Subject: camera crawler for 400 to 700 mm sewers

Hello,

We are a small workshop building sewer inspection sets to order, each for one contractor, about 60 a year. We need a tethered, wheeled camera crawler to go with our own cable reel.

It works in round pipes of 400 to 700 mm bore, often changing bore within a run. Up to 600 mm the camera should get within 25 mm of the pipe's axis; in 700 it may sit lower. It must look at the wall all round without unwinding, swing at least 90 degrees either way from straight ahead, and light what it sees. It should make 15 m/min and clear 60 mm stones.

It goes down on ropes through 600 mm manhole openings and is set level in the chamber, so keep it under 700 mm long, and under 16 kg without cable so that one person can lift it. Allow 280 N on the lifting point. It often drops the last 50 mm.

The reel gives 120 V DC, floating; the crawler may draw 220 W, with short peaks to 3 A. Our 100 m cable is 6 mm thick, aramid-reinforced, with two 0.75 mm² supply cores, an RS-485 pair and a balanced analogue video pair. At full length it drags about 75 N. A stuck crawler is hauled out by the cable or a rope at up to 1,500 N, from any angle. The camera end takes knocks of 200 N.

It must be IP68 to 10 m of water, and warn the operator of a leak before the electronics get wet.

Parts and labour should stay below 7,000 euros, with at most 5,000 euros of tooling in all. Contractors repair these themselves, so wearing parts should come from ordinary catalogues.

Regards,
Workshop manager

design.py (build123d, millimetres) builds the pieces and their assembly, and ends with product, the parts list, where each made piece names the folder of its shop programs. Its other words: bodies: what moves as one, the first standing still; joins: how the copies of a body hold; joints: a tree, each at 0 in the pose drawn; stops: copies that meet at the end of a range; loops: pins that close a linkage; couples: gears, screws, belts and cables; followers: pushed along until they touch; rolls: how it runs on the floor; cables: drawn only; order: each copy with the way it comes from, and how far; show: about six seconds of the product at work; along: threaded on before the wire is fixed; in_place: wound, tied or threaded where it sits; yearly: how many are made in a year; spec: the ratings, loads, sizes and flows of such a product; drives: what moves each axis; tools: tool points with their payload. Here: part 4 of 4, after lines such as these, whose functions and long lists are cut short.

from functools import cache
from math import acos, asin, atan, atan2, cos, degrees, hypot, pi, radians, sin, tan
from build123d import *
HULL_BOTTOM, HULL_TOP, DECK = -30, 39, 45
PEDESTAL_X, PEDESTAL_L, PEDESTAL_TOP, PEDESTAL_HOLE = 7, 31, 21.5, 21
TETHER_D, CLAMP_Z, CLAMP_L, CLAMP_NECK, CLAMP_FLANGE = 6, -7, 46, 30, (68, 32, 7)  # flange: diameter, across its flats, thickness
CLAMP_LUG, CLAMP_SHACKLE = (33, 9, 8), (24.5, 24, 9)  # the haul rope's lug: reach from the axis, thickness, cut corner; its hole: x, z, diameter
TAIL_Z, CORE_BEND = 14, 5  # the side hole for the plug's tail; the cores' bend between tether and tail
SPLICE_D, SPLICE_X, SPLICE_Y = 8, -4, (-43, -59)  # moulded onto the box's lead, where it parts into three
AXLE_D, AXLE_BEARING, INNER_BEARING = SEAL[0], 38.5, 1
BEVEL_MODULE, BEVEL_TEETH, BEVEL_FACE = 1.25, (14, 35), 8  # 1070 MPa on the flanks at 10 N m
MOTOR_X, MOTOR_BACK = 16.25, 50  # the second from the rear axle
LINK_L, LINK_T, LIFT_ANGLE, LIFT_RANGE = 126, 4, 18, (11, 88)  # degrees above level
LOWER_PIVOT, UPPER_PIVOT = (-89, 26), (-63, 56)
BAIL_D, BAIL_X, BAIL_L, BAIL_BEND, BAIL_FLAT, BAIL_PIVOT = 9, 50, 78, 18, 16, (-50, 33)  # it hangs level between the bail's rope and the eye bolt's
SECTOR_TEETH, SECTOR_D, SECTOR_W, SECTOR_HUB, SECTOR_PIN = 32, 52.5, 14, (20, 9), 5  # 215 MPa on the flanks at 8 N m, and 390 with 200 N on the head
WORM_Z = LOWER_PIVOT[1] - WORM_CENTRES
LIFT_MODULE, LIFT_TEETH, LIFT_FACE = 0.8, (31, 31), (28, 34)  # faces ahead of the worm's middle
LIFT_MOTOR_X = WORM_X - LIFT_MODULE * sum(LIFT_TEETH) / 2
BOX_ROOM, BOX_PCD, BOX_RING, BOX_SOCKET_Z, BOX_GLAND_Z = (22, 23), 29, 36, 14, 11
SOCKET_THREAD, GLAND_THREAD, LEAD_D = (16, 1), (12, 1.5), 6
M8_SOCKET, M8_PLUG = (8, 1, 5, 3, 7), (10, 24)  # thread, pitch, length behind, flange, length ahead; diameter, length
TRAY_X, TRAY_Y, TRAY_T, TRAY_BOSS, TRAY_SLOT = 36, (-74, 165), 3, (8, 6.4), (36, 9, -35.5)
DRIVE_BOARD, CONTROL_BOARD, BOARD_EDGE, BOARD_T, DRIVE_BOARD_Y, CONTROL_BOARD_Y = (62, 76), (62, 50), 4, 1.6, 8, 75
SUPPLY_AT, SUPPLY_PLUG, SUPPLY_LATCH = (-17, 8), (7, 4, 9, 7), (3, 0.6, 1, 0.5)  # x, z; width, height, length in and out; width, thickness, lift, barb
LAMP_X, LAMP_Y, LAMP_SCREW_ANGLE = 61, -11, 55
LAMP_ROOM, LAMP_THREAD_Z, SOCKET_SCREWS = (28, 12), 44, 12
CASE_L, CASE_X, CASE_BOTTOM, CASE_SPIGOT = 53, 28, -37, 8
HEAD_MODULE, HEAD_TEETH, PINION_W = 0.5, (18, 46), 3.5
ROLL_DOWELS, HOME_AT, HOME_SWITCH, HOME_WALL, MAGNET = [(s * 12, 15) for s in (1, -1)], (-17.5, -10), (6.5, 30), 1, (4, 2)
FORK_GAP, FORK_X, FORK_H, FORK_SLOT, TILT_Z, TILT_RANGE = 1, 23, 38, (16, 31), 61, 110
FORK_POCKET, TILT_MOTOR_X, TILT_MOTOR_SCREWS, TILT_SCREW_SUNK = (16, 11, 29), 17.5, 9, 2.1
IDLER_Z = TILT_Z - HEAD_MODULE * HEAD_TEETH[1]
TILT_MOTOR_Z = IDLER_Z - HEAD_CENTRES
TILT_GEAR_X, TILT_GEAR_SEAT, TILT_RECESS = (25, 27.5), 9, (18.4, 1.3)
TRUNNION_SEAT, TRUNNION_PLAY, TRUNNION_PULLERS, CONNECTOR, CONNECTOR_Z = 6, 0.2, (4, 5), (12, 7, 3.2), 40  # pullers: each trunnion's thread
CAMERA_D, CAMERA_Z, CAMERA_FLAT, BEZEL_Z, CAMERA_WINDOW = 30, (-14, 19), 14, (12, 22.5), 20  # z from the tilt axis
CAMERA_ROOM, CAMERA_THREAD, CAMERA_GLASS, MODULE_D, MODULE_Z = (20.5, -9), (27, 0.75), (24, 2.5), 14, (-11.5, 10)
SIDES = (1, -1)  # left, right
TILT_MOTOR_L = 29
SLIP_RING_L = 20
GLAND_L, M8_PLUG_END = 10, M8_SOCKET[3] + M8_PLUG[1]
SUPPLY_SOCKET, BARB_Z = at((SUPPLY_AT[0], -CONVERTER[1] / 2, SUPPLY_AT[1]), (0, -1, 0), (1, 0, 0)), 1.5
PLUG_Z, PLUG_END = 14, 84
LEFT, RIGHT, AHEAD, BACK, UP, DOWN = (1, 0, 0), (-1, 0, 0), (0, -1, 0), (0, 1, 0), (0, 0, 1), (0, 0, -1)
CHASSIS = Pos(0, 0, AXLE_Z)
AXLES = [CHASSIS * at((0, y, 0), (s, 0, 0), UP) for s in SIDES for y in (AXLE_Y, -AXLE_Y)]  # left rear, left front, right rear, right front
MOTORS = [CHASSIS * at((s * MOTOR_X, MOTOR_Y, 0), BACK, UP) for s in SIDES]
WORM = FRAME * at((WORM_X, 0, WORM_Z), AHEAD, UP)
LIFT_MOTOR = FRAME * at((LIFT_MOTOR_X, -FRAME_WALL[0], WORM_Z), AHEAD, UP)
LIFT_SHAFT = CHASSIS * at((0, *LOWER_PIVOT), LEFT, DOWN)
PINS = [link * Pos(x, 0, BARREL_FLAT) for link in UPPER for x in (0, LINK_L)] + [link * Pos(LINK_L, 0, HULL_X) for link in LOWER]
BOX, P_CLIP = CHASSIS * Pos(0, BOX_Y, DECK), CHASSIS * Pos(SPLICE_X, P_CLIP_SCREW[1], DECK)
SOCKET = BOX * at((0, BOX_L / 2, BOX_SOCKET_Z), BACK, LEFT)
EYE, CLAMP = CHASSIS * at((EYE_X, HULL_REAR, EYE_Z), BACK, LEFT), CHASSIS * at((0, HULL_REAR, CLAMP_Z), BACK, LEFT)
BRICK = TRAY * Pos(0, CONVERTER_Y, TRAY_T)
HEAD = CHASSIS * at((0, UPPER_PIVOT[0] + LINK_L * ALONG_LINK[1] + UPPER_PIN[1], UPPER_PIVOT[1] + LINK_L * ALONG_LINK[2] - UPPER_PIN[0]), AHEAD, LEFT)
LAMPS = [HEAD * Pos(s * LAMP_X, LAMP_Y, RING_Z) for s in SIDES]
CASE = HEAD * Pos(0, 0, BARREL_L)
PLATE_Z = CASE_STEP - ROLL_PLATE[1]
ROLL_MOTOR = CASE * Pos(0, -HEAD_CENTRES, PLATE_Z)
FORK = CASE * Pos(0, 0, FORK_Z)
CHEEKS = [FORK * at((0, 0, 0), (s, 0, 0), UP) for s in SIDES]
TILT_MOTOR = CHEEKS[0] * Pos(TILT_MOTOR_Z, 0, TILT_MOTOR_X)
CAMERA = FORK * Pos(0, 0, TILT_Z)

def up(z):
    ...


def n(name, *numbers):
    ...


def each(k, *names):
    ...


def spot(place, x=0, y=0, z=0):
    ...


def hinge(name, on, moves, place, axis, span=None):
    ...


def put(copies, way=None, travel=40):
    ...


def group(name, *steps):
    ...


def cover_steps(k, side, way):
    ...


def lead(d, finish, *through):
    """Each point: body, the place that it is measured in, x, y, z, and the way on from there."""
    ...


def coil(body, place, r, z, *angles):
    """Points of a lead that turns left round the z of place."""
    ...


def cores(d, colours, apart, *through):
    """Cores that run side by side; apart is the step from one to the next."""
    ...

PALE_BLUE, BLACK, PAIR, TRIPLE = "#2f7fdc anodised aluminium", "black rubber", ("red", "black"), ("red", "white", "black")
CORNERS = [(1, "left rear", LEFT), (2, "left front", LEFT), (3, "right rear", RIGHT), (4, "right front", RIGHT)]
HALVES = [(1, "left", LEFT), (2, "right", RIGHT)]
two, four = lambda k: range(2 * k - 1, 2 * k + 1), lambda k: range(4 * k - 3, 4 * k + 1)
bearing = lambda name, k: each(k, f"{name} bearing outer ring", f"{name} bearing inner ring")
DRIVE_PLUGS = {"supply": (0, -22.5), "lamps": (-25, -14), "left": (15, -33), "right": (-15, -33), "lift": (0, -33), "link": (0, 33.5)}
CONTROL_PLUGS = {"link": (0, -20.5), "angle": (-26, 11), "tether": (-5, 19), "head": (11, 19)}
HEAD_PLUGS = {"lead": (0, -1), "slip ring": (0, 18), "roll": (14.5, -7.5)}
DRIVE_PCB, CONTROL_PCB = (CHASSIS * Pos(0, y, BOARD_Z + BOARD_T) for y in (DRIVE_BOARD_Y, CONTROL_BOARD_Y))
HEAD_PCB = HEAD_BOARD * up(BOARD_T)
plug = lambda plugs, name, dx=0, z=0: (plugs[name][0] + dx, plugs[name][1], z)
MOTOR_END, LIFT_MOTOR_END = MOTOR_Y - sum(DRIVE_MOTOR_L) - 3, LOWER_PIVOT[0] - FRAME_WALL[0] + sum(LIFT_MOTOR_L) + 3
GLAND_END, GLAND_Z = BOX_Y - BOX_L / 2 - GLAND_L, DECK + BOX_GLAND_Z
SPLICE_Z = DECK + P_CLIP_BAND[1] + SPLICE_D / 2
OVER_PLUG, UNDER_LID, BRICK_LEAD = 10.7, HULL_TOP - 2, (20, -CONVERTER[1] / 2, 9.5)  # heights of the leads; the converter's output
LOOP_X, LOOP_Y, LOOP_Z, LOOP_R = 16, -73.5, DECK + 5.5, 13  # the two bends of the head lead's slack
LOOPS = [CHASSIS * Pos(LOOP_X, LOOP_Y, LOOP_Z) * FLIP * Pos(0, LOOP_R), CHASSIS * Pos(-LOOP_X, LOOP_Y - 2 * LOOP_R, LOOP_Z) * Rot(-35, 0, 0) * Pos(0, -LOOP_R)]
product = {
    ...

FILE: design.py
    "bodies": {
        "hull": n("Hull"),
        **{name: each(k, "Axle", "Axle bearing inner ring", "Pedestal bearing inner ring", "Sprocket key", "Axle shim", "Sprocket", "Clip shim", "Axle circlip", "Hub washer", "Wheel key", "Wheel disc", "Tyre", "Wheel washer", "Wheel screw")
           + n("Bevel wheel" if k % 2 else "Axle spacer", (k + 1) // 2) for k, name, _ in CORNERS},
        **{f"{side} pinion": each(k, "Drive gearmotor shaft", "Bevel pinion") + n("Thrust washer", 2 * k - 1) for k, side, _ in HALVES},
        "lower links": each(1, "Lift shaft", "Worm sector", "Sector pin", "Potentiometer rotor") + n("Link bush", 5, 6)
        + [c for k in (1, 2) for c in each(k, "Lower link", "Link washer", "Link screw", "Shaft O-ring")],
        "worm": each(1, "Worm", "Lift gear", "Worm circlip", "Worm shim") + n("Worm bearing inner ring", 1, 2),
        "lift pinion": each(1, "Lift gearmotor shaft", "Lift pinion"),
        **{f"{side} upper link": n("Upper link", k) + n("Link bush", 2 * k - 1, 2 * k) for k, side, _ in HALVES},
        "bail": n("Lifting bail"),
        "head": each(1, "Head barrel", "Head socket", "Head plug", "Head carrier", "Roll case", "Case O-ring", "Bearing spacer", "Case circlip", "Home switch", "Roll plate", "Plate sleeve", "Roll gearmotor", "Slip ring", "Head board")
        + [c for k in (1, 2) for c in each(k, "Barrel screw", "Lamp body", "Lamp bezel", "Lamp glass", "Lamp O-ring", "Lamp socket", "Halogen bulb", "Lamp inlet", "Lamp plug", "Lamp set screw",
                                           "Spindle seal", "Roll motor screw", "Slip ring screw", "Board post")]
        + each(1, "Spindle bearing outer ring", "Spindle rear bearing outer ring") + n("Socket screw", *four(1)) + n("Case screw", *four(1)) + n("Pan screw", 10, 11, 12) + n("Link pin", 2, 4, 5, 6) + n("Gas valve", 2) + n("Dowel", 6, 7),
        "roll pinion": each(1, "Roll gearmotor shaft", "Head pinion"),
        "fork": each(1, "Fork", "Spindle", "Spindle sleeve", "Roll gear", "Spindle circlip", "Slip ring rotor", "Rotor hose", "Tilt gearmotor", "Stop pin", "Home magnet", "Camera connector")
        + each(1, "Spindle bearing inner ring", "Spindle rear bearing inner ring") + n("Shaft O-ring", 3) + n("Dowel", 5) + n("Spindle screw", *four(1)) + n("Roll clutch spring", 1, 2)
        + [c for k in (1, 2) for c in each(k, "Trunnion seal", "Trunnion bearing outer ring", "Small screw", "Cover O-ring", "Cheek cover")] + n("Cover screw", *range(1, 9)),
        "camera": each(1, "Camera housing", "Camera module", "LED board", "Camera O-ring", "Camera glass", "Camera bezel", "Drive trunnion", "Lead trunnion", "Trunnion sleeve", "Tilt gear")
        + each(1, "Tilt clutch spring", "Trunnion circlip", "Lens sleeve") + n("Small screw", 3, 4) + n("Trunnion bearing inner ring", 1, 2),
        "idler": n("Idler"),
        "tilt pinion": n("Tilt gearmotor shaft") + n("Head pinion", 2),
    },
    "joins": [
        # Bearing rings, seals, sleeves and link bushes are drawn at their nominal sizes: the soft ones are oversize as sold, and the rings are push or light press fits
        #   that shoulders and circlips locate. A bulb's "press" is the grip of its holder's sprung contacts
        # "glue" is retaining compound: on the spur pinions beside their flats, and a weak grade on the sensor's rotor, the home switch and the camera module,
        #   and in the slip fits of the axles' pilots and the trunnion bearings' outer rings, where it keeps the rings from creeping.
        #   The magnet and the tether's aramid lie in epoxy, and the camera's connector on a dab of silicone.
        # Pins, set screws and the screws of wheels, links and motors take threadlocker, and bushes and trunnions go in with sealing compound; neither is listed
        *[[*each(k, a, b), "press"] for k in four(1) for a, b in (("Axle bearing outer ring", "Bearing carrier"), ("Axle bearing inner ring", "Axle"))],
        *[[*each(k, "Pedestal bearing inner ring", "Axle"), "glue"] for k in four(1)], *[[copy, "Fork-1", "glue"] for copy in n("Trunnion bearing outer ring", 1, 2)],
        *[[copy, f"Bearing carrier-{k}", "press"] for k in four(1) for copy in n("Axle seal", *two(k))],
        *[[*each(k, "Tyre", "Wheel disc"), "overmould"] for k in four(1)],
        *[[copy, host, "press"] for host, copies in {
            "Hull-1": n("Pedestal bearing outer ring", *four(1)) + n("Dowel", *four(1)) + n("Lift bush", 1, 2), "Lift frame-1": n("Worm bearing outer ring", 1, 2),
            "Worm-1": n("Worm bearing inner ring", 1, 2), "Worm sector-1": n("Sector pin"), "Motor plate-1": n("Needle bearing", 1, 2),
            "Upper link-1": n("Link bush", 1, 2), "Upper link-2": n("Link bush", 3, 4), "Lower link-1": n("Link bush", 5), "Lower link-2": n("Link bush", 6),
            "Roll case-1": each(1, "Spindle bearing outer ring", "Spindle rear bearing outer ring") + n("Spindle seal", 1, 2) + n("Dowel", 6, 7),
            "Spindle-1": each(1, "Spindle bearing inner ring", "Spindle rear bearing inner ring"),
            "Fork-1": n("Trunnion seal", 1, 2) + n("Dowel", 5) + n("Stop pin"), "Camera housing-1": each(1, "Drive trunnion", "Lead trunnion"),
            "Drive trunnion-1": n("Trunnion bearing inner ring"), "Lead trunnion-1": n("Trunnion bearing inner ring", 2),
            "Lamp socket-1": n("Halogen bulb"), "Lamp socket-2": n("Halogen bulb", 2)}.items() for copy in copies],
        ["Head pinion-1", "Roll gearmotor shaft-1", "glue"], ["Head pinion-2", "Tilt gearmotor shaft-1", "glue"],
        ["Lift pinion-1", "Lift gearmotor shaft-1", "glue"], ["Potentiometer rotor-1", "Lift shaft-1", "glue"], ["Camera module-1", "Camera housing-1", "glue"],
        ["Home switch-1", "Roll case-1", "glue"], ["Home magnet-1", "Fork-1", "glue"], ["Camera connector-1", "Fork-1", "glue"], ["Tether potting-1", "Tether clamp-1", "glue"],
        ["Gap pad-1", "Tray-1", "glue"], ["Gap pad-2", "Tray-1", "glue"], ["Supply plug-1", "Converter-1", "snap"],
        ["Trunnion sleeve-1", "Lead trunnion-1", "press"], ["Spindle sleeve-1", "Spindle-1", "press"], ["Plate sleeve-1", "Roll plate-1", "press"], ["Lens sleeve-1", "Camera module-1", "press"],
        ["Rotor hose-1", "Spindle-1", "press"], ["Rotor hose-1", "Slip ring rotor-1", "press"],  # the hose turns the rotor, and gives way to its run-out
    ],
    "joints": [
        *[hinge(name, "hull", name, AXLES[k - 1] * up(AXLE_BEARING), LEFT) for k, name, _ in CORNERS],
        *[hinge(f"{side} pinion", "hull", f"{side} pinion", MOTORS[k - 1], BACK) for k, side, _ in HALVES],
        hinge("lift", "hull", "lower links", LIFT_SHAFT, RIGHT, [a - LIFT_ANGLE for a in LIFT_RANGE]),
        hinge("worm", "hull", "worm", WORM, BACK), hinge("lift pinion", "hull", "lift pinion", LIFT_MOTOR, BACK),
        hinge("level", "lower links", "head", PINS[4], RIGHT),
        *[hinge(f"{side} upper link", "hull", f"{side} upper link", PINS[2 * k - 2], RIGHT) for k, side, _ in HALVES],
        hinge("bail", "hull", "bail", CHASSIS * Pos(0, *BAIL_PIVOT), RIGHT, [-6, 106]),  # from the lowered links back to the junction box
        hinge("head roll", "head", "fork", FORK, AHEAD), hinge("roll pinion", "head", "roll pinion", ROLL_MOTOR, AHEAD),
        hinge("head tilt", "fork", "camera", CAMERA, RIGHT, [-TILT_RANGE, TILT_RANGE]),
        hinge("idler", "fork", "idler", CHEEKS[0] * Pos(IDLER_Z, 0, TILT_GEAR_X[0]), RIGHT), hinge("tilt pinion", "fork", "tilt pinion", TILT_MOTOR, RIGHT),
    ],
    "stops": [{"joint": "head tilt", "at": t * TILT_RANGE, "between": each(1, "Drive trunnion", "Stop pin")} for t in SIDES],
    "loops": [{"between": [f"{side} upper link", "head"], "at": spot(PINS[2 * k - 1], z=3), "axis": RIGHT} for k, side, _ in HALVES],
    "couples": [
        # the chains run in grease on acetal guides; the tension screws take up their slack
        *[{"follows": f"{side} front", "drive": f"{side} rear", "between": n("Sprocket", 2 * k, 2 * k - 1), "belt": f"Chain-{k}"} for k, side, _ in HALVES],
        *[{"follows": f"{side} pinion", "drive": f"{side} rear", "ratio": way[0] * BEVEL_TEETH[1] / BEVEL_TEETH[0], "between": each(k, "Bevel pinion", "Bevel wheel")} for k, side, way in HALVES],
        {"follows": "worm", "drive": "lift", "ratio": SECTOR_TEETH, "between": each(1, "Worm", "Worm sector")},
        {"follows": "lift pinion", "drive": "worm", "ratio": -LIFT_TEETH[1] / LIFT_TEETH[0], "between": each(1, "Lift pinion", "Lift gear")},
        {"follows": "roll pinion", "drive": "head roll", "ratio": -HEAD_TEETH[1] / HEAD_TEETH[0], "between": each(1, "Head pinion", "Roll gear")},
        {"follows": "idler", "drive": "head tilt", "ratio": -1, "between": each(1, "Idler", "Tilt gear")},
        {"follows": "tilt pinion", "drive": "idler", "ratio": -HEAD_TEETH[1] / HEAD_TEETH[0], "between": ["Head pinion-2", "Idler-1"]},
    ],
    "followers": [{"joint": "bail", "between": each(1, "Lifting bail", "Upper link"), "toward": -1}],
    "rolls": {"along": AHEAD, "wheels": [[name, f"Tyre-{k}"] for k, name, _ in CORNERS], "driven_by": "left rear"},  # each side has its own motor, and it steers by skidding
    "drives": [
        *[{"joint": f"{side} rear", "by": each(k, "Drive gearmotor", "Drive gearmotor shaft"), "rated": 10, "peak": 15, "speed": 223, "brake": False} for k, side, _ in HALVES],
        {"joint": "lift", "by": each(1, "Lift gearmotor", "Lift gearmotor shaft"), "rated": 8, "peak": 12, "speed": 6.9, "brake": False},  # the worm locks itself; the potentiometer ends the stroke
        # a knock slips the roll gear or the tilt gear under its disc springs; the tilt then finds its zero on its stop, and the roll at the home switch
        {"joint": "head roll", "by": each(1, "Roll gearmotor", "Roll gearmotor shaft"), "rated": 0.65, "peak": 1, "speed": 40, "brake": False},
        {"joint": "head tilt", "by": each(1, "Tilt gearmotor", "Tilt gearmotor shaft"), "rated": 0.3, "peak": 0.45, "speed": 38, "brake": False},
    ],
    "tools": [{"on": "Camera bezel-1", "at": spot(CAMERA, z=BEZEL_Z[1]), "payload_kg": 0}],  # it carries nothing but its own camera and lamps
    # 120 V 2.9 A at most, floating: from the reel, whose stop button cuts it, by two cores of 0.75 mm2 in 100 m of tether (4.7 ohm, 14 V lost), its tail, plug and socket
    #   and the supply plug to the converter. The tether also carries an RS-485 pair and a balanced video pair, which end on the control board.
    #   That pair is terminated there and at the reel; the head has a port of its own, so that a fault in its lead leaves the crawler under command.
    # 45 V 6.2 A, which keeps the 50 V bridges clear of their limit: from the converter to the drive board's fuse.
    #   It feeds both wheel bridges (1.6 A each, 2.4 A at the limit), and two leads reach each drive motor.
    # 12 V 4 A: made on the drive board, for the lift bridge (two leads, 0.6 A at the limit), the lamp switch (0.85 A and a 1.5 A fuse for each lamp)
    #   and, by the ribbon, the control board, which passes it through a 1 A fuse to the head (0.7 A).
    # 3.3 V 0.05 A on average: made on the control board for its processor, line drivers, slope and pressure sensors and the lift's potentiometer.
    # The head board makes 3.3 V for its logic, its pressure sensor, the encoders and the home switch, drives the roll motor and reads its encoder by one lead,
    #   and reaches the tilt motor, its encoder, the camera module and the LED ring through the slip ring. There are no brakes and no fans.
    "cables": [
        # the tether, its cores in the resin, and the tail: six cores in a 6 mm polyurethane sheath, on which the plug's gland seals
        lead(TETHER_D, BLACK, ("hull", CLAMP, (0, 0, TAIL_Z + CORE_BEND), BACK), ("hull", CLAMP, (0, 0, CLAMP_L + 30), BACK)),
        *cores(1.6, PAIR, (0, 0, 1.7), ("hull", CLAMP, (0, 0, TAIL_Z + CORE_BEND), AHEAD), ("hull", CLAMP, (-CORE_BEND, 0, TAIL_Z), RIGHT)),
        lead(TETHER_D, BLACK, ("hull", SOCKET, (0, 0, PLUG_END - 10), BACK), ("hull", SOCKET, (0, 0, PLUG_END + 2), BACK), ("hull", CHASSIS, (0, 168, 75), BACK),
             ("hull", CHASSIS, (2, 202, 55), (0.2, 0.85, -0.5)), ("hull", CHASSIS, (-17, 239, 38), (-0.85, 0.3, -0.4)), ("hull", CHASSIS, (-45, 226, 15), (-0.2, -0.75, -0.65)),
             ("hull", CHASSIS, (-36, 208, -2), (0.75, -0.45, -0.5)), ("hull", CLAMP, (-CLAMP_NECK / 2 - 2, 0, TAIL_Z), LEFT), ("hull", CLAMP, (-CORE_BEND, 0, TAIL_Z), LEFT)),
        # each lead from the junction box ends in a keyed plug and lies in a loop over the boards, so that the lid can be laid beside the hull and unplugged there
        lead(2.6, "red plastic", ("hull", SOCKET, (-4, 2, -9), AHEAD), ("hull", BOX, (-5, 0, -3), DOWN), ("hull", CHASSIS, (-13, 32, UNDER_LID), BACK), ("hull", CHASSIS, (-14, 44, UNDER_LID), BACK),
             ("hull", CHASSIS, (-3, 55, UNDER_LID), LEFT), ("hull", CHASSIS, (18, 65, UNDER_LID - 2), BACK), ("hull", CHASSIS, (-4, 75, UNDER_LID), RIGHT),
             ("hull", CHASSIS, (SUPPLY_AT[0], 87, UNDER_LID - 3), (0, 1, -0.3)), ("hull", BRICK * SUPPLY_SOCKET, (0, 0, SUPPLY_PLUG[3]), BACK)),
        lead(2.4, "grey plastic", ("hull", SOCKET, (-1, 4, -9), AHEAD), ("hull", BOX, (-2, 4, -3), DOWN), ("hull", CHASSIS, (-10, 32, UNDER_LID), BACK), ("hull", CHASSIS, (-11, 54, UNDER_LID - 3), BACK),
             ("hull", CHASSIS, (-24, 68, UNDER_LID - 3), BACK), ("hull", CHASSIS, (-5, 82, UNDER_LID - 3), BACK), ("hull", CONTROL_PCB, (*plug(CONTROL_PLUGS, "tether")[:2], OVER_PLUG), BACK),
             ("hull", CONTROL_PCB, plug(CONTROL_PLUGS, "tether"), DOWN)),
        lead(3, "grey plastic", ("hull", BOX, (1, -BOX_ROOM[0] / 2, BOX_GLAND_Z + 1), BACK), ("hull", BOX, (4, 2, -3), DOWN), ("hull", CHASSIS, (11, 32, UNDER_LID), BACK), ("hull", CHASSIS, (12, 54, UNDER_LID), BACK),
             ("hull", CHASSIS, (26, 68, UNDER_LID), BACK), ("hull", CHASSIS, (11, 82, UNDER_LID), BACK), ("hull", CONTROL_PCB, (*plug(CONTROL_PLUGS, "head")[:2], OVER_PLUG), BACK),
             ("hull", CONTROL_PCB, plug(CONTROL_PLUGS, "head"), DOWN)),
        lead(2.6, "dark grey rubber", ("hull", BOX, (-1, -BOX_ROOM[0] / 2, BOX_GLAND_Z - 1.5), BACK), ("hull", BOX, (3, -2, -3), DOWN), ("hull", CHASSIS, (9, 2, UNDER_LID - 1), AHEAD),
             ("hull", CHASSIS, (8.5, -25, UNDER_LID - 3), AHEAD), ("hull", CHASSIS, (7, -44, 30), AHEAD), ("hull", CHASSIS, (-8, -57, 30), RIGHT), ("hull", CHASSIS, (-22, -44, 30), BACK),
             ("hull", CHASSIS, (-23, -22, UNDER_LID), (-0.1, 1, 0.3)), ("hull", DRIVE_PCB, (DRIVE_PLUGS["lamps"][0], DRIVE_PLUGS["lamps"][1] - 5, OVER_PLUG), BACK), ("hull", DRIVE_PCB, plug(DRIVE_PLUGS, "lamps"), DOWN)),
        lead(3, "red plastic", ("hull", BRICK, BRICK_LEAD, AHEAD), ("hull", CHASSIS, (27, 88, 34), (0.6, -0.75, -0.25)), ("hull", CHASSIS, (33.5, 72, 30.5), AHEAD), ("hull", CHASSIS, (33.5, 4, 30.5), AHEAD),
             ("hull", CHASSIS, (24, -11, 34), (-0.85, -0.35, 0.4)), ("hull", DRIVE_PCB, plug(DRIVE_PLUGS, "supply", 7, OVER_PLUG + 0.5), RIGHT), ("hull", DRIVE_PCB, plug(DRIVE_PLUGS, "supply"), DOWN)),
        # one lead of ten cores leaves the box's gland; a clip holds its splice, and head and lamps unplug from its three ends
        lead(LEAD_D, BLACK, ("hull", BOX, (0, -BOX_ROOM[0] / 2, BOX_GLAND_Z), AHEAD), ("hull", CHASSIS, (0, GLAND_END, GLAND_Z), AHEAD), ("hull", CHASSIS, (SPLICE_X, SPLICE_Y[0], SPLICE_Z), AHEAD)),
        lead(SPLICE_D, BLACK, *[("hull", CHASSIS, (SPLICE_X, y, SPLICE_Z), AHEAD) for y in SPLICE_Y]),
        # the head's lead is 180 long: it lies in an S over the deck, and the top of the lift takes 155 of it, round the bail and into the plug from behind
        lead(4, BLACK, ("hull", CHASSIS, (SPLICE_X, SPLICE_Y[1], SPLICE_Z + 1.5), AHEAD), ("hull", CHASSIS, (SPLICE_X + 4, LOOP_Y + 4.5, LOOP_Z + 0.5), (0.7, -0.7, 0)),
             *coil("left upper link", LOOPS[0], LOOP_R, 0, *range(-90, 91, 30)), *coil("left upper link", LOOPS[1], LOOP_R, 0, *range(90, 271, 30)),
             ("left upper link", CHASSIS, (-7, -123.5, 67.5), (0.8, -0.5, 0.35)), ("left upper link", CHASSIS, (-1, -133, 73.5), (0.2, -0.85, 0.45)), ("head", HEAD, (0, 0, -M8_PLUG_END), AHEAD)),
        # its three twisted pairs inside (supply, RS-485, video) are 135 long and lie in a turn on the barrel's floor, so that they reach the head board 60 outside the barrel's mouth
        *cores(1.5, ("red", "green", "yellow"), (1.1, 1.1, 0), ("head", HEAD, (0, 0, M8_SOCKET[2]), AHEAD), ("head", HEAD, (6, -6, 16.5), (0.7, -0.2, -0.7)), ("head", HEAD, (14.8, -7.9, 17), (0.94, 0, 0.34)),
             *coil("head", HEAD, 20, 17, 0, 55, 110, 165), ("head", HEAD, (-15.9, -5.2, 18), (0.87, -0.1, -0.5)), ("head", HEAD, (-7, -5.2, 20), (0.82, -0.35, 0.5)),
             ("head", HEAD_PCB, plug(HEAD_PLUGS, "lead", z=6), AHEAD), ("head", HEAD_PCB, plug(HEAD_PLUGS, "lead"), AHEAD)),
        *[lead(2.6, "dark grey rubber", ("hull", CHASSIS, (SPLICE_X + 2 * s, SPLICE_Y[1], SPLICE_Z - 1.7), AHEAD), ("hull", CHASSIS, (7 * s - 2, -78, DECK + 1.5), (0.6 * s, -0.8, 0)),
               ("hull", CHASSIS, (24 * s, -92, DECK + 1.5), (0.8 * s, -0.6, 0)), ("hull", CHASSIS, (41 * s, -118, DECK + 2), AHEAD), ("lower links", CHASSIS, (46 * s, -160, 63), (0.5 * s, -0.8, 0.3)),
               ("head", lamp, (0, 0, -M8_PLUG_END), AHEAD)) for s, lamp in zip(SIDES, LAMPS)],
        *[core for lamp in LAMPS for core in cores(1.4, PAIR, (0, 0, 3), ("head", lamp, (0, 0, M8_SOCKET[2]), AHEAD), ("head", lamp, (0, 0, LAMP_ROOM[1]), AHEAD))],
        *[lead(1.6, colour, ("hull", CHASSIS, (s * MOTOR_X, MOTOR_END, t * 7.5), AHEAD), ("hull", CHASSIS, (s * 13 + t * 1.2, TRAY_SLOT[2] + 1.5, PEDESTAL_TOP - 2), UP),
               ("hull", DRIVE_PCB, (DRIVE_PLUGS[side][0] + t, DRIVE_PLUGS[side][1] - 4.5, OVER_PLUG + 0.5), BACK), ("hull", DRIVE_PCB, plug(DRIVE_PLUGS, side, t), DOWN))
          for s, side in zip(SIDES, ("left", "right")) for t, colour in ((1, "red plastic"), (-1, "black plastic"))],
        *[lead(1.4, colour, ("hull", CHASSIS, (LIFT_MOTOR_X, LIFT_MOTOR_END, WORM_Z + t * 5.5), (0.7, 0.7, 0)), ("hull", CHASSIS, (t, TRAY_SLOT[2] + 1.5, PEDESTAL_TOP - 2), UP),
               ("hull", DRIVE_PCB, (t, DRIVE_PLUGS["lift"][1] - 4.5, OVER_PLUG + 0.5), BACK), ("hull", DRIVE_PCB, plug(DRIVE_PLUGS, "lift", t), DOWN)) for t, colour in ((1, "red plastic"), (-1, "black plastic"))],
        *cores(1, TRIPLE, (1.1, 0, 0), ("hull", CHASSIS, (LIFT_MOTOR_X, LOWER_PIVOT[0] + 11, LOWER_PIVOT[1] + 1), BACK), ("hull", CHASSIS, (-33.5, -36, 29), BACK), ("hull", CHASSIS, (-33.5, 62, 31), BACK),
             ("hull", CHASSIS, (-27.5, 72, 33), (0.3, 0.8, 0.5)), ("hull", CONTROL_PCB, (CONTROL_PLUGS["angle"][0], CONTROL_PLUGS["angle"][1] - 4, OVER_PLUG), BACK), ("hull", CONTROL_PCB, plug(CONTROL_PLUGS, "angle"), DOWN)),
        lead(1, "grey plastic", ("hull", DRIVE_PCB, plug(DRIVE_PLUGS, "link"), UP), ("hull", CHASSIS, (0, DRIVE_BOARD_Y + DRIVE_BOARD[1] / 2 + 2, UNDER_LID), BACK), ("hull", CONTROL_PCB, plug(CONTROL_PLUGS, "link"), DOWN)),
        *cores(1.2, ("red", "grey"), (0, 0, 1.3), ("head", HEAD_PCB, plug(HEAD_PLUGS, "roll"), BACK), ("head", HEAD_PCB, (14.5, -11, 11), (0.1, 0.9, -0.4)), ("head", ROLL_MOTOR, (-5, 0, -43), LEFT)),
        *cores(0.7, TRIPLE, (0, 0, 0.8), ("head", CASE, (*HOME_AT, CASE_L - HOME_WALL - HOME_SWITCH[1]), BACK), ("head", CASE, (*HOME_AT, PLATE_Z - 4), BACK), ("head", HEAD_PCB, (21.5, -10.7, -1), BACK),
             ("head", HEAD_PCB, (18.5, -9, 8), LEFT), ("head", HEAD_PCB, plug(HEAD_PLUGS, "roll"), AHEAD)),

        *cores(1.2, ("red", "grey"), (1.3, 0, 0), ("head", HEAD_PCB, plug(HEAD_PLUGS, "slip ring"), BACK), ("head", HEAD_PCB, (3, 22, 6), (0.6, 0, 0.8)), ("head", HEAD_PCB, (0, 24, -1), AHEAD), ("head", CASE, (0, 0, PLATE_Z - SLIP_RING_L), AHEAD)),
        # the rotor's leads are drawn through spindle and fork before the right cover goes on, and plug into the tilt motor's encoder and the camera's connector
        *cores(1.1, ("red", "grey"), (0, 0, 1.2), ("fork", CASE, (-1, 0, PLATE_Z + 7), AHEAD), ("fork", FORK, (-1, 0, 9), AHEAD), ("fork", FORK, (-6, 1, 14), RIGHT), ("fork", FORK, (-14, 1, 14), RIGHT),
             ("fork", FORK, (-18, 1, 18), AHEAD), ("fork", FORK, (TILT_MOTOR_X - TILT_MOTOR_L, 1, TILT_MOTOR_Z), LEFT)),
        *cores(1.1, ("red", "yellow"), (0, 0, 1.2), ("fork", CASE, (0.8, 0, PLATE_Z + 7), AHEAD), ("fork", FORK, (0.8, 0, 9), AHEAD), ("fork", FORK, (-6, -2, 14), RIGHT), ("fork", FORK, (-19, -2, 14.5), RIGHT),
             ("fork", FORK, (-25, -1, 22), AHEAD), ("fork", CHEEKS[1], (CONNECTOR_Z - CONNECTOR[0] / 2, 0, FORK_X + CONNECTOR[2] / 2), AHEAD)),
        *[lead(0.8, colour, ("fork", CHEEKS[1], (CONNECTOR_Z + CONNECTOR[0] / 2, 2 * y, FORK_X + CONNECTOR[2] / 2 + z), AHEAD), ("fork", FORK, (-27.2 - z, y, TILT_Z - 4), AHEAD),
               ("camera", CAMERA, (-23.5, y, z), LEFT), ("camera", CAMERA, (-MODULE_D / 2, y, z), LEFT))
          for y, z, colour in ((0.45, 0.45, "red plastic"), (-0.45, 0.45, "black plastic"), (0.45, -0.45, "yellow plastic"), (-0.45, -0.45, "white plastic"))],
        *[lead(0.6, colour, ("camera", CAMERA, (0, t * MODULE_D / 2, 3), (0, -0.6, t * 0.8)), ("camera", CAMERA, (0, t * 8.3, MODULE_Z[1]), AHEAD)) for t, colour in ((1, "red plastic"), (-1, "black plastic"))],
    ],
    "order": [
        put("Hull"),
        *[put(bearing("Pedestal", k), way, 60) for k, _, way in CORNERS],
        put(n("Dowel", *four(1)), UP, 80), put(n("Chain strip", 1, 2), UP, 80), put(n("Guide screw", *four(1)), UP, 80),
        group("motors", put("Motor plate"), put(n("Needle bearing", 1, 2), AHEAD),
              *[step for k, side, _ in HALVES for step in (
                  group(f"{side} motor", put(each(k, "Drive gearmotor", "Drive gearmotor shaft")), put(n("Pinion shim", k), BACK),
                        put(n("Thrust washer", 2 * k), BACK), put(n("Thrust cage", k), BACK), put(n("Thrust washer", 2 * k - 1), BACK)), put(f"@{side} motor", AHEAD))],
              put(n("Drive motor screw", *range(1, 9)), BACK), put(n("Bevel pinion", 1, 2), BACK),
              *[step for k, _, way in HALVES for step in (put(n("Chain rail", k), way), put(n("Rail screw", k), way))]),
        put("@motors", UP, 80), put(n("Plate screw", 1, 2), UP, 80),
        # the gears and the clip's shim are lowered into the hull, and each axle is pushed through them with its carrier, until its pilot has slid into the pedestal's bearing
        *[step for k, name, way in CORNERS for back in [(-way[0], 0, 0)] for step in (
            group(name, put(n("Bearing carrier", k)), put(n("Axle seal", 2 * k - 1), back), put(n("Axle seal", 2 * k), way), put(bearing("Axle", k), back), put(n("Carrier O-ring", k), back),
                  put(n("Axle", k), way, 70), put(n("Axle shim", k), back, 50), put(n("Sprocket key", k), UP)),
            {"put": n("Bevel wheel", (k + 1) // 2), "path": [[6 * way[0], 0, 0], [0, 0, 80]]} if k % 2 else put(n("Axle spacer", k // 2), UP, 80), put(n("Sprocket", k), UP, 80), put(n("Clip shim", k), UP, 80),
            put(f"@{name}", way, 60), put(n("Carrier screw", *four(k)), way, 20), put(n("Axle circlip", k), UP, 60))],
        # each chain is laid open on its strip before the motors go in, and is closed on top of its rail with the connecting link
        {"put": n("Chain", 1), "in_place": "threaded"}, {"put": n("Chain", 2), "in_place": "threaded"},
        group("lift drive", put("Lift frame"), put(n("Frame circlip", 1), AHEAD),
              group("worm", put("Worm"), put(bearing("Worm", 1), AHEAD), put("Worm shim", BACK), put(bearing("Worm", 2), BACK)), put("@worm", BACK, 80), put(n("Frame circlip", 2), BACK),
              put(each(1, "Lift gearmotor", "Lift gearmotor shaft"), BACK, 90), put(n("Lift motor screw", *four(1)), AHEAD), put("Lift gear", AHEAD), put("Worm circlip", AHEAD), put("Lift pinion", AHEAD)),
        put("@lift drive", UP, 80), put(n("Frame screw", 1, 2), UP, 80), put("Floor screw", UP, 80),
        # the lift shaft goes in bare, and its O-rings follow from each end; the links then set it in place and in angle for the sector's pin
        put("Worm sector", UP, 60), put(each(1, "Potentiometer", "Potentiometer rotor"), UP), put(n("Pan screw", 9), UP), put("Lift shaft", LEFT, 110),
        *[step for k, side, way in HALVES for step in (
            put(n("Shaft O-ring", k), way), put(n("Lift bush", k), way),
            group(f"{side} lower link", put(n("Lower link", k)), put(n("Link bush", 4 + k), (-way[0], 0, 0))), put(f"@{side} lower link", way), put(n("Link washer", k), way), put(n("Link screw", k), way))],
        put("Sector pin", UP),
        group("tray", put("Tray"), put(n("Tension blade", 1, 2), DOWN), put(n("Guide screw", *four(2)), DOWN), put("Converter", UP), put(n("Tray screw", *four(2)), DOWN)),
        put("@tray", UP), put(n("Tray screw", *four(1)), UP), put(n("Tension screw", 1, 2), UP),
        put(n("Gap pad", 1, 2), UP), put(each(1, "Drive board", "Control board"), UP), put(n("Pan screw", *range(1, 9)), UP), put("Supply plug", AHEAD, 12),
        group("lid", put("Lid"), put("Lid O-ring", DOWN),
              group("junction box", put("Junction box"), put("Tether socket", BACK), put("Box gland", AHEAD), put("Box O-ring", DOWN)), put("@junction box", UP), put(n("Box screw", *four(1)), DOWN),
              put(n("Link lug", 1, 2), UP), put(n("Lug screw", *four(1)), UP), put("Gas valve", UP), put("Splice clip", UP), put("Clip washer", UP), put("Clip screw", UP)),
        put("@lid", UP), put(n("Lid screw", *range(1, 17)), UP),
        group("camera", put("Camera housing"), put("Camera module", AHEAD), put("LED board", AHEAD), put(n("Small screw", 3, 4), AHEAD), put("Lens sleeve", AHEAD),
              put("Camera O-ring", AHEAD), put("Camera glass", AHEAD), put("Camera bezel", AHEAD)),
        # each bearing is pressed onto its trunnion first, by its inner ring; it then slides into the fork as the trunnion is pressed into the camera, which is backed through the other cheek
        group("drive trunnion", put("Drive trunnion"), put(bearing("Trunnion", 1), RIGHT)), group("lead trunnion", put("Lead trunnion"), put(bearing("Trunnion", 2), LEFT)),
        group("fork", put("Fork"), put("Home magnet", BACK), put("Stop pin", LEFT), put(n("Trunnion seal", 1), LEFT), put("@camera", AHEAD, 50), put("@drive trunnion", LEFT),
              put(n("Trunnion seal", 2), RIGHT), put("@lead trunnion", RIGHT), put("Trunnion sleeve", RIGHT), put(each(1, "Tilt gearmotor", "Tilt gearmotor shaft"), RIGHT, 60), put(n("Small screw", 1, 2), LEFT),
              put(n("Head pinion", 2), LEFT), put(n("Dowel", 5), LEFT), put("Idler", LEFT), put("Tilt gear", LEFT), put("Tilt clutch spring", LEFT), put("Trunnion circlip", LEFT),
              group("spindle", put("Spindle"), put(n("Shaft O-ring", 3), AHEAD), put("Spindle sleeve", AHEAD), put("Rotor hose", BACK)), put("@spindle", BACK), put(n("Spindle screw", *four(1)), BACK, 60),
              *cover_steps(*HALVES[0])),
        group("roll drive", put("Roll plate"), put("Plate sleeve", BACK), put(each(1, "Roll gearmotor", "Roll gearmotor shaft"), BACK), put(n("Roll motor screw", 1, 2), AHEAD), put("Head pinion", AHEAD),
              put(each(1, "Slip ring", "Slip ring rotor"), BACK), put(n("Slip ring screw", 1, 2), BACK)),
        # the spindle goes into its front bearing while a tube can still back that inner ring; the rear bearing follows under a sleeve that bears on both its rings
        group("roll case", put("Roll case"), put(n("Spindle seal", 1), BACK, 70), put(bearing("Spindle", 1), BACK, 70), put(n("Spindle seal", 2), AHEAD), put("Case O-ring", BACK), put("Home switch", BACK, 70),
              put(n("Dowel", 6, 7), BACK), put("@fork", AHEAD, 60), put("Bearing spacer", BACK, 70), put(bearing("Spindle rear", 1), BACK, 70), put("Case circlip", BACK, 70),
              put("Roll gear", BACK), put(n("Roll clutch spring", 1), BACK), put(n("Roll clutch spring", 2), BACK), put("Spindle circlip", BACK), put("@roll drive", BACK),
              put(n("Pan screw", 10), BACK), put(n("Board post", 1, 2), BACK), put("Head board", BACK), put(n("Pan screw", 11, 12), BACK), put("Camera connector", RIGHT), *cover_steps(*HALVES[1])),
        # the socket's cores pass its hole one by one, and only then go into their plug, which is set on the head board before the roll case goes in
        group("head", put("Head barrel"), put("Head socket", BACK), put(n("Gas valve", 2), BACK), put("@roll case", AHEAD, 60), put(n("Case screw", *four(1)), AHEAD, 130), put("Head carrier", DOWN, 70), put(n("Barrel screw", 1, 2), DOWN)),
        *[step for k, side, way in HALVES for back in [(-way[0], 0, 0)] for step in (
            group(f"{side} upper link", put(n("Upper link", k)), put(n("Link bush", 2 * k - 1, 2 * k), back)), put(f"@{side} upper link", way), put(n("Link pin", 2 * k - 1), way))],
        put("@head", AHEAD, 80), put(n("Link pin", 2, 5), LEFT, 60), put(n("Link pin", 4, 6), RIGHT, 60), put("Head plug", BACK),
        *[step for k, side, way in HALVES for step in (
            group(f"{side} lamp", put(n("Lamp body", k)), put(n("Lamp inlet", k), BACK), put(n("Lamp socket", k), AHEAD, 60), put(n("Socket screw", 2 * k - 1, 2 * k), AHEAD, 60),
                  put(n("Halogen bulb", k), AHEAD, 60), put(n("Lamp O-ring", k), AHEAD), put(n("Lamp glass", k), AHEAD), put(n("Lamp bezel", k), AHEAD)),
            put(f"@{side} lamp", AHEAD, 180), put(n("Lamp set screw", k), (way[0] * cos(radians(LAMP_SCREW_ANGLE)), 0, sin(radians(LAMP_SCREW_ANGLE)))), put(n("Lamp plug", k), BACK, 15))],
        put("Lifting bail", UP, 90), put(n("Bail pin", 1), LEFT), put(n("Bail pin", 2), RIGHT),
        # each tyre is vulcanised onto its disc in the mould, not pushed on
        *[step for k, name, way in CORNERS for step in (put(n("Hub washer", k), way, 50), put(n("Wheel key", k), UP), group(f"{name} wheel", put(n("Wheel disc", k)), put(n("Tyre", k), way, 50)), put(f"@{name} wheel", way, 50),
                                                          put(n("Wheel washer", k), way), put(n("Wheel screw", k), way))],
        put("Eye bolt", BACK), {"put": n("Tether plug"), "path": [[0, 15, 0], [0, 0, 40]]},
        group("tether end", put("Tether clamp"), {"put": n("Tether potting"), "in_place": "poured"}), put("@tether end", BACK), put(n("Clamp screw", *four(1)), BACK, 60),
    ],
    "show": [
        {"light": True, "seconds": 0.4},
        {"move": {"left rear": 200, "right rear": 200}, "seconds": 1.6, "steady": True},
        {"move": {"lift": 65}, "seconds": 1.3},
        {"move": {"head tilt": 90}, "seconds": 0.7},
        {"move": {"head roll": 360}, "seconds": 1.8, "steady": True},
        {"move": {"head tilt": 0, "lift": 0}, "seconds": 1.2},
    ],
    "spec": {"grams": 14000,
             "volts": 120, "watts": 220, "ip": 68,
             "loads": [*[{"on": "Tether clamp-1", "newtons": 1500, "way": way, "at": spot(CLAMP, z=CLAMP_L)} for way in (BACK, UP)],
                       *[{"on": "Tether clamp-1", "newtons": 1500, "way": way, "at": spot(CLAMP, CLAMP_SHACKLE[0], 0, CLAMP_SHACKLE[1])} for way in (BACK, UP)],
                       {"on": "Eye bolt-1", "newtons": 280, "way": BACK}, {"on": "Lifting bail-1", "newtons": 280, "way": UP}, {"on": "Roll case-1", "newtons": 200, "way": DOWN},
                       {"on": "Fork-1", "newtons": 200, "way": DOWN, "at": spot(CAMERA, z=FORK_H / 2)}]},
}
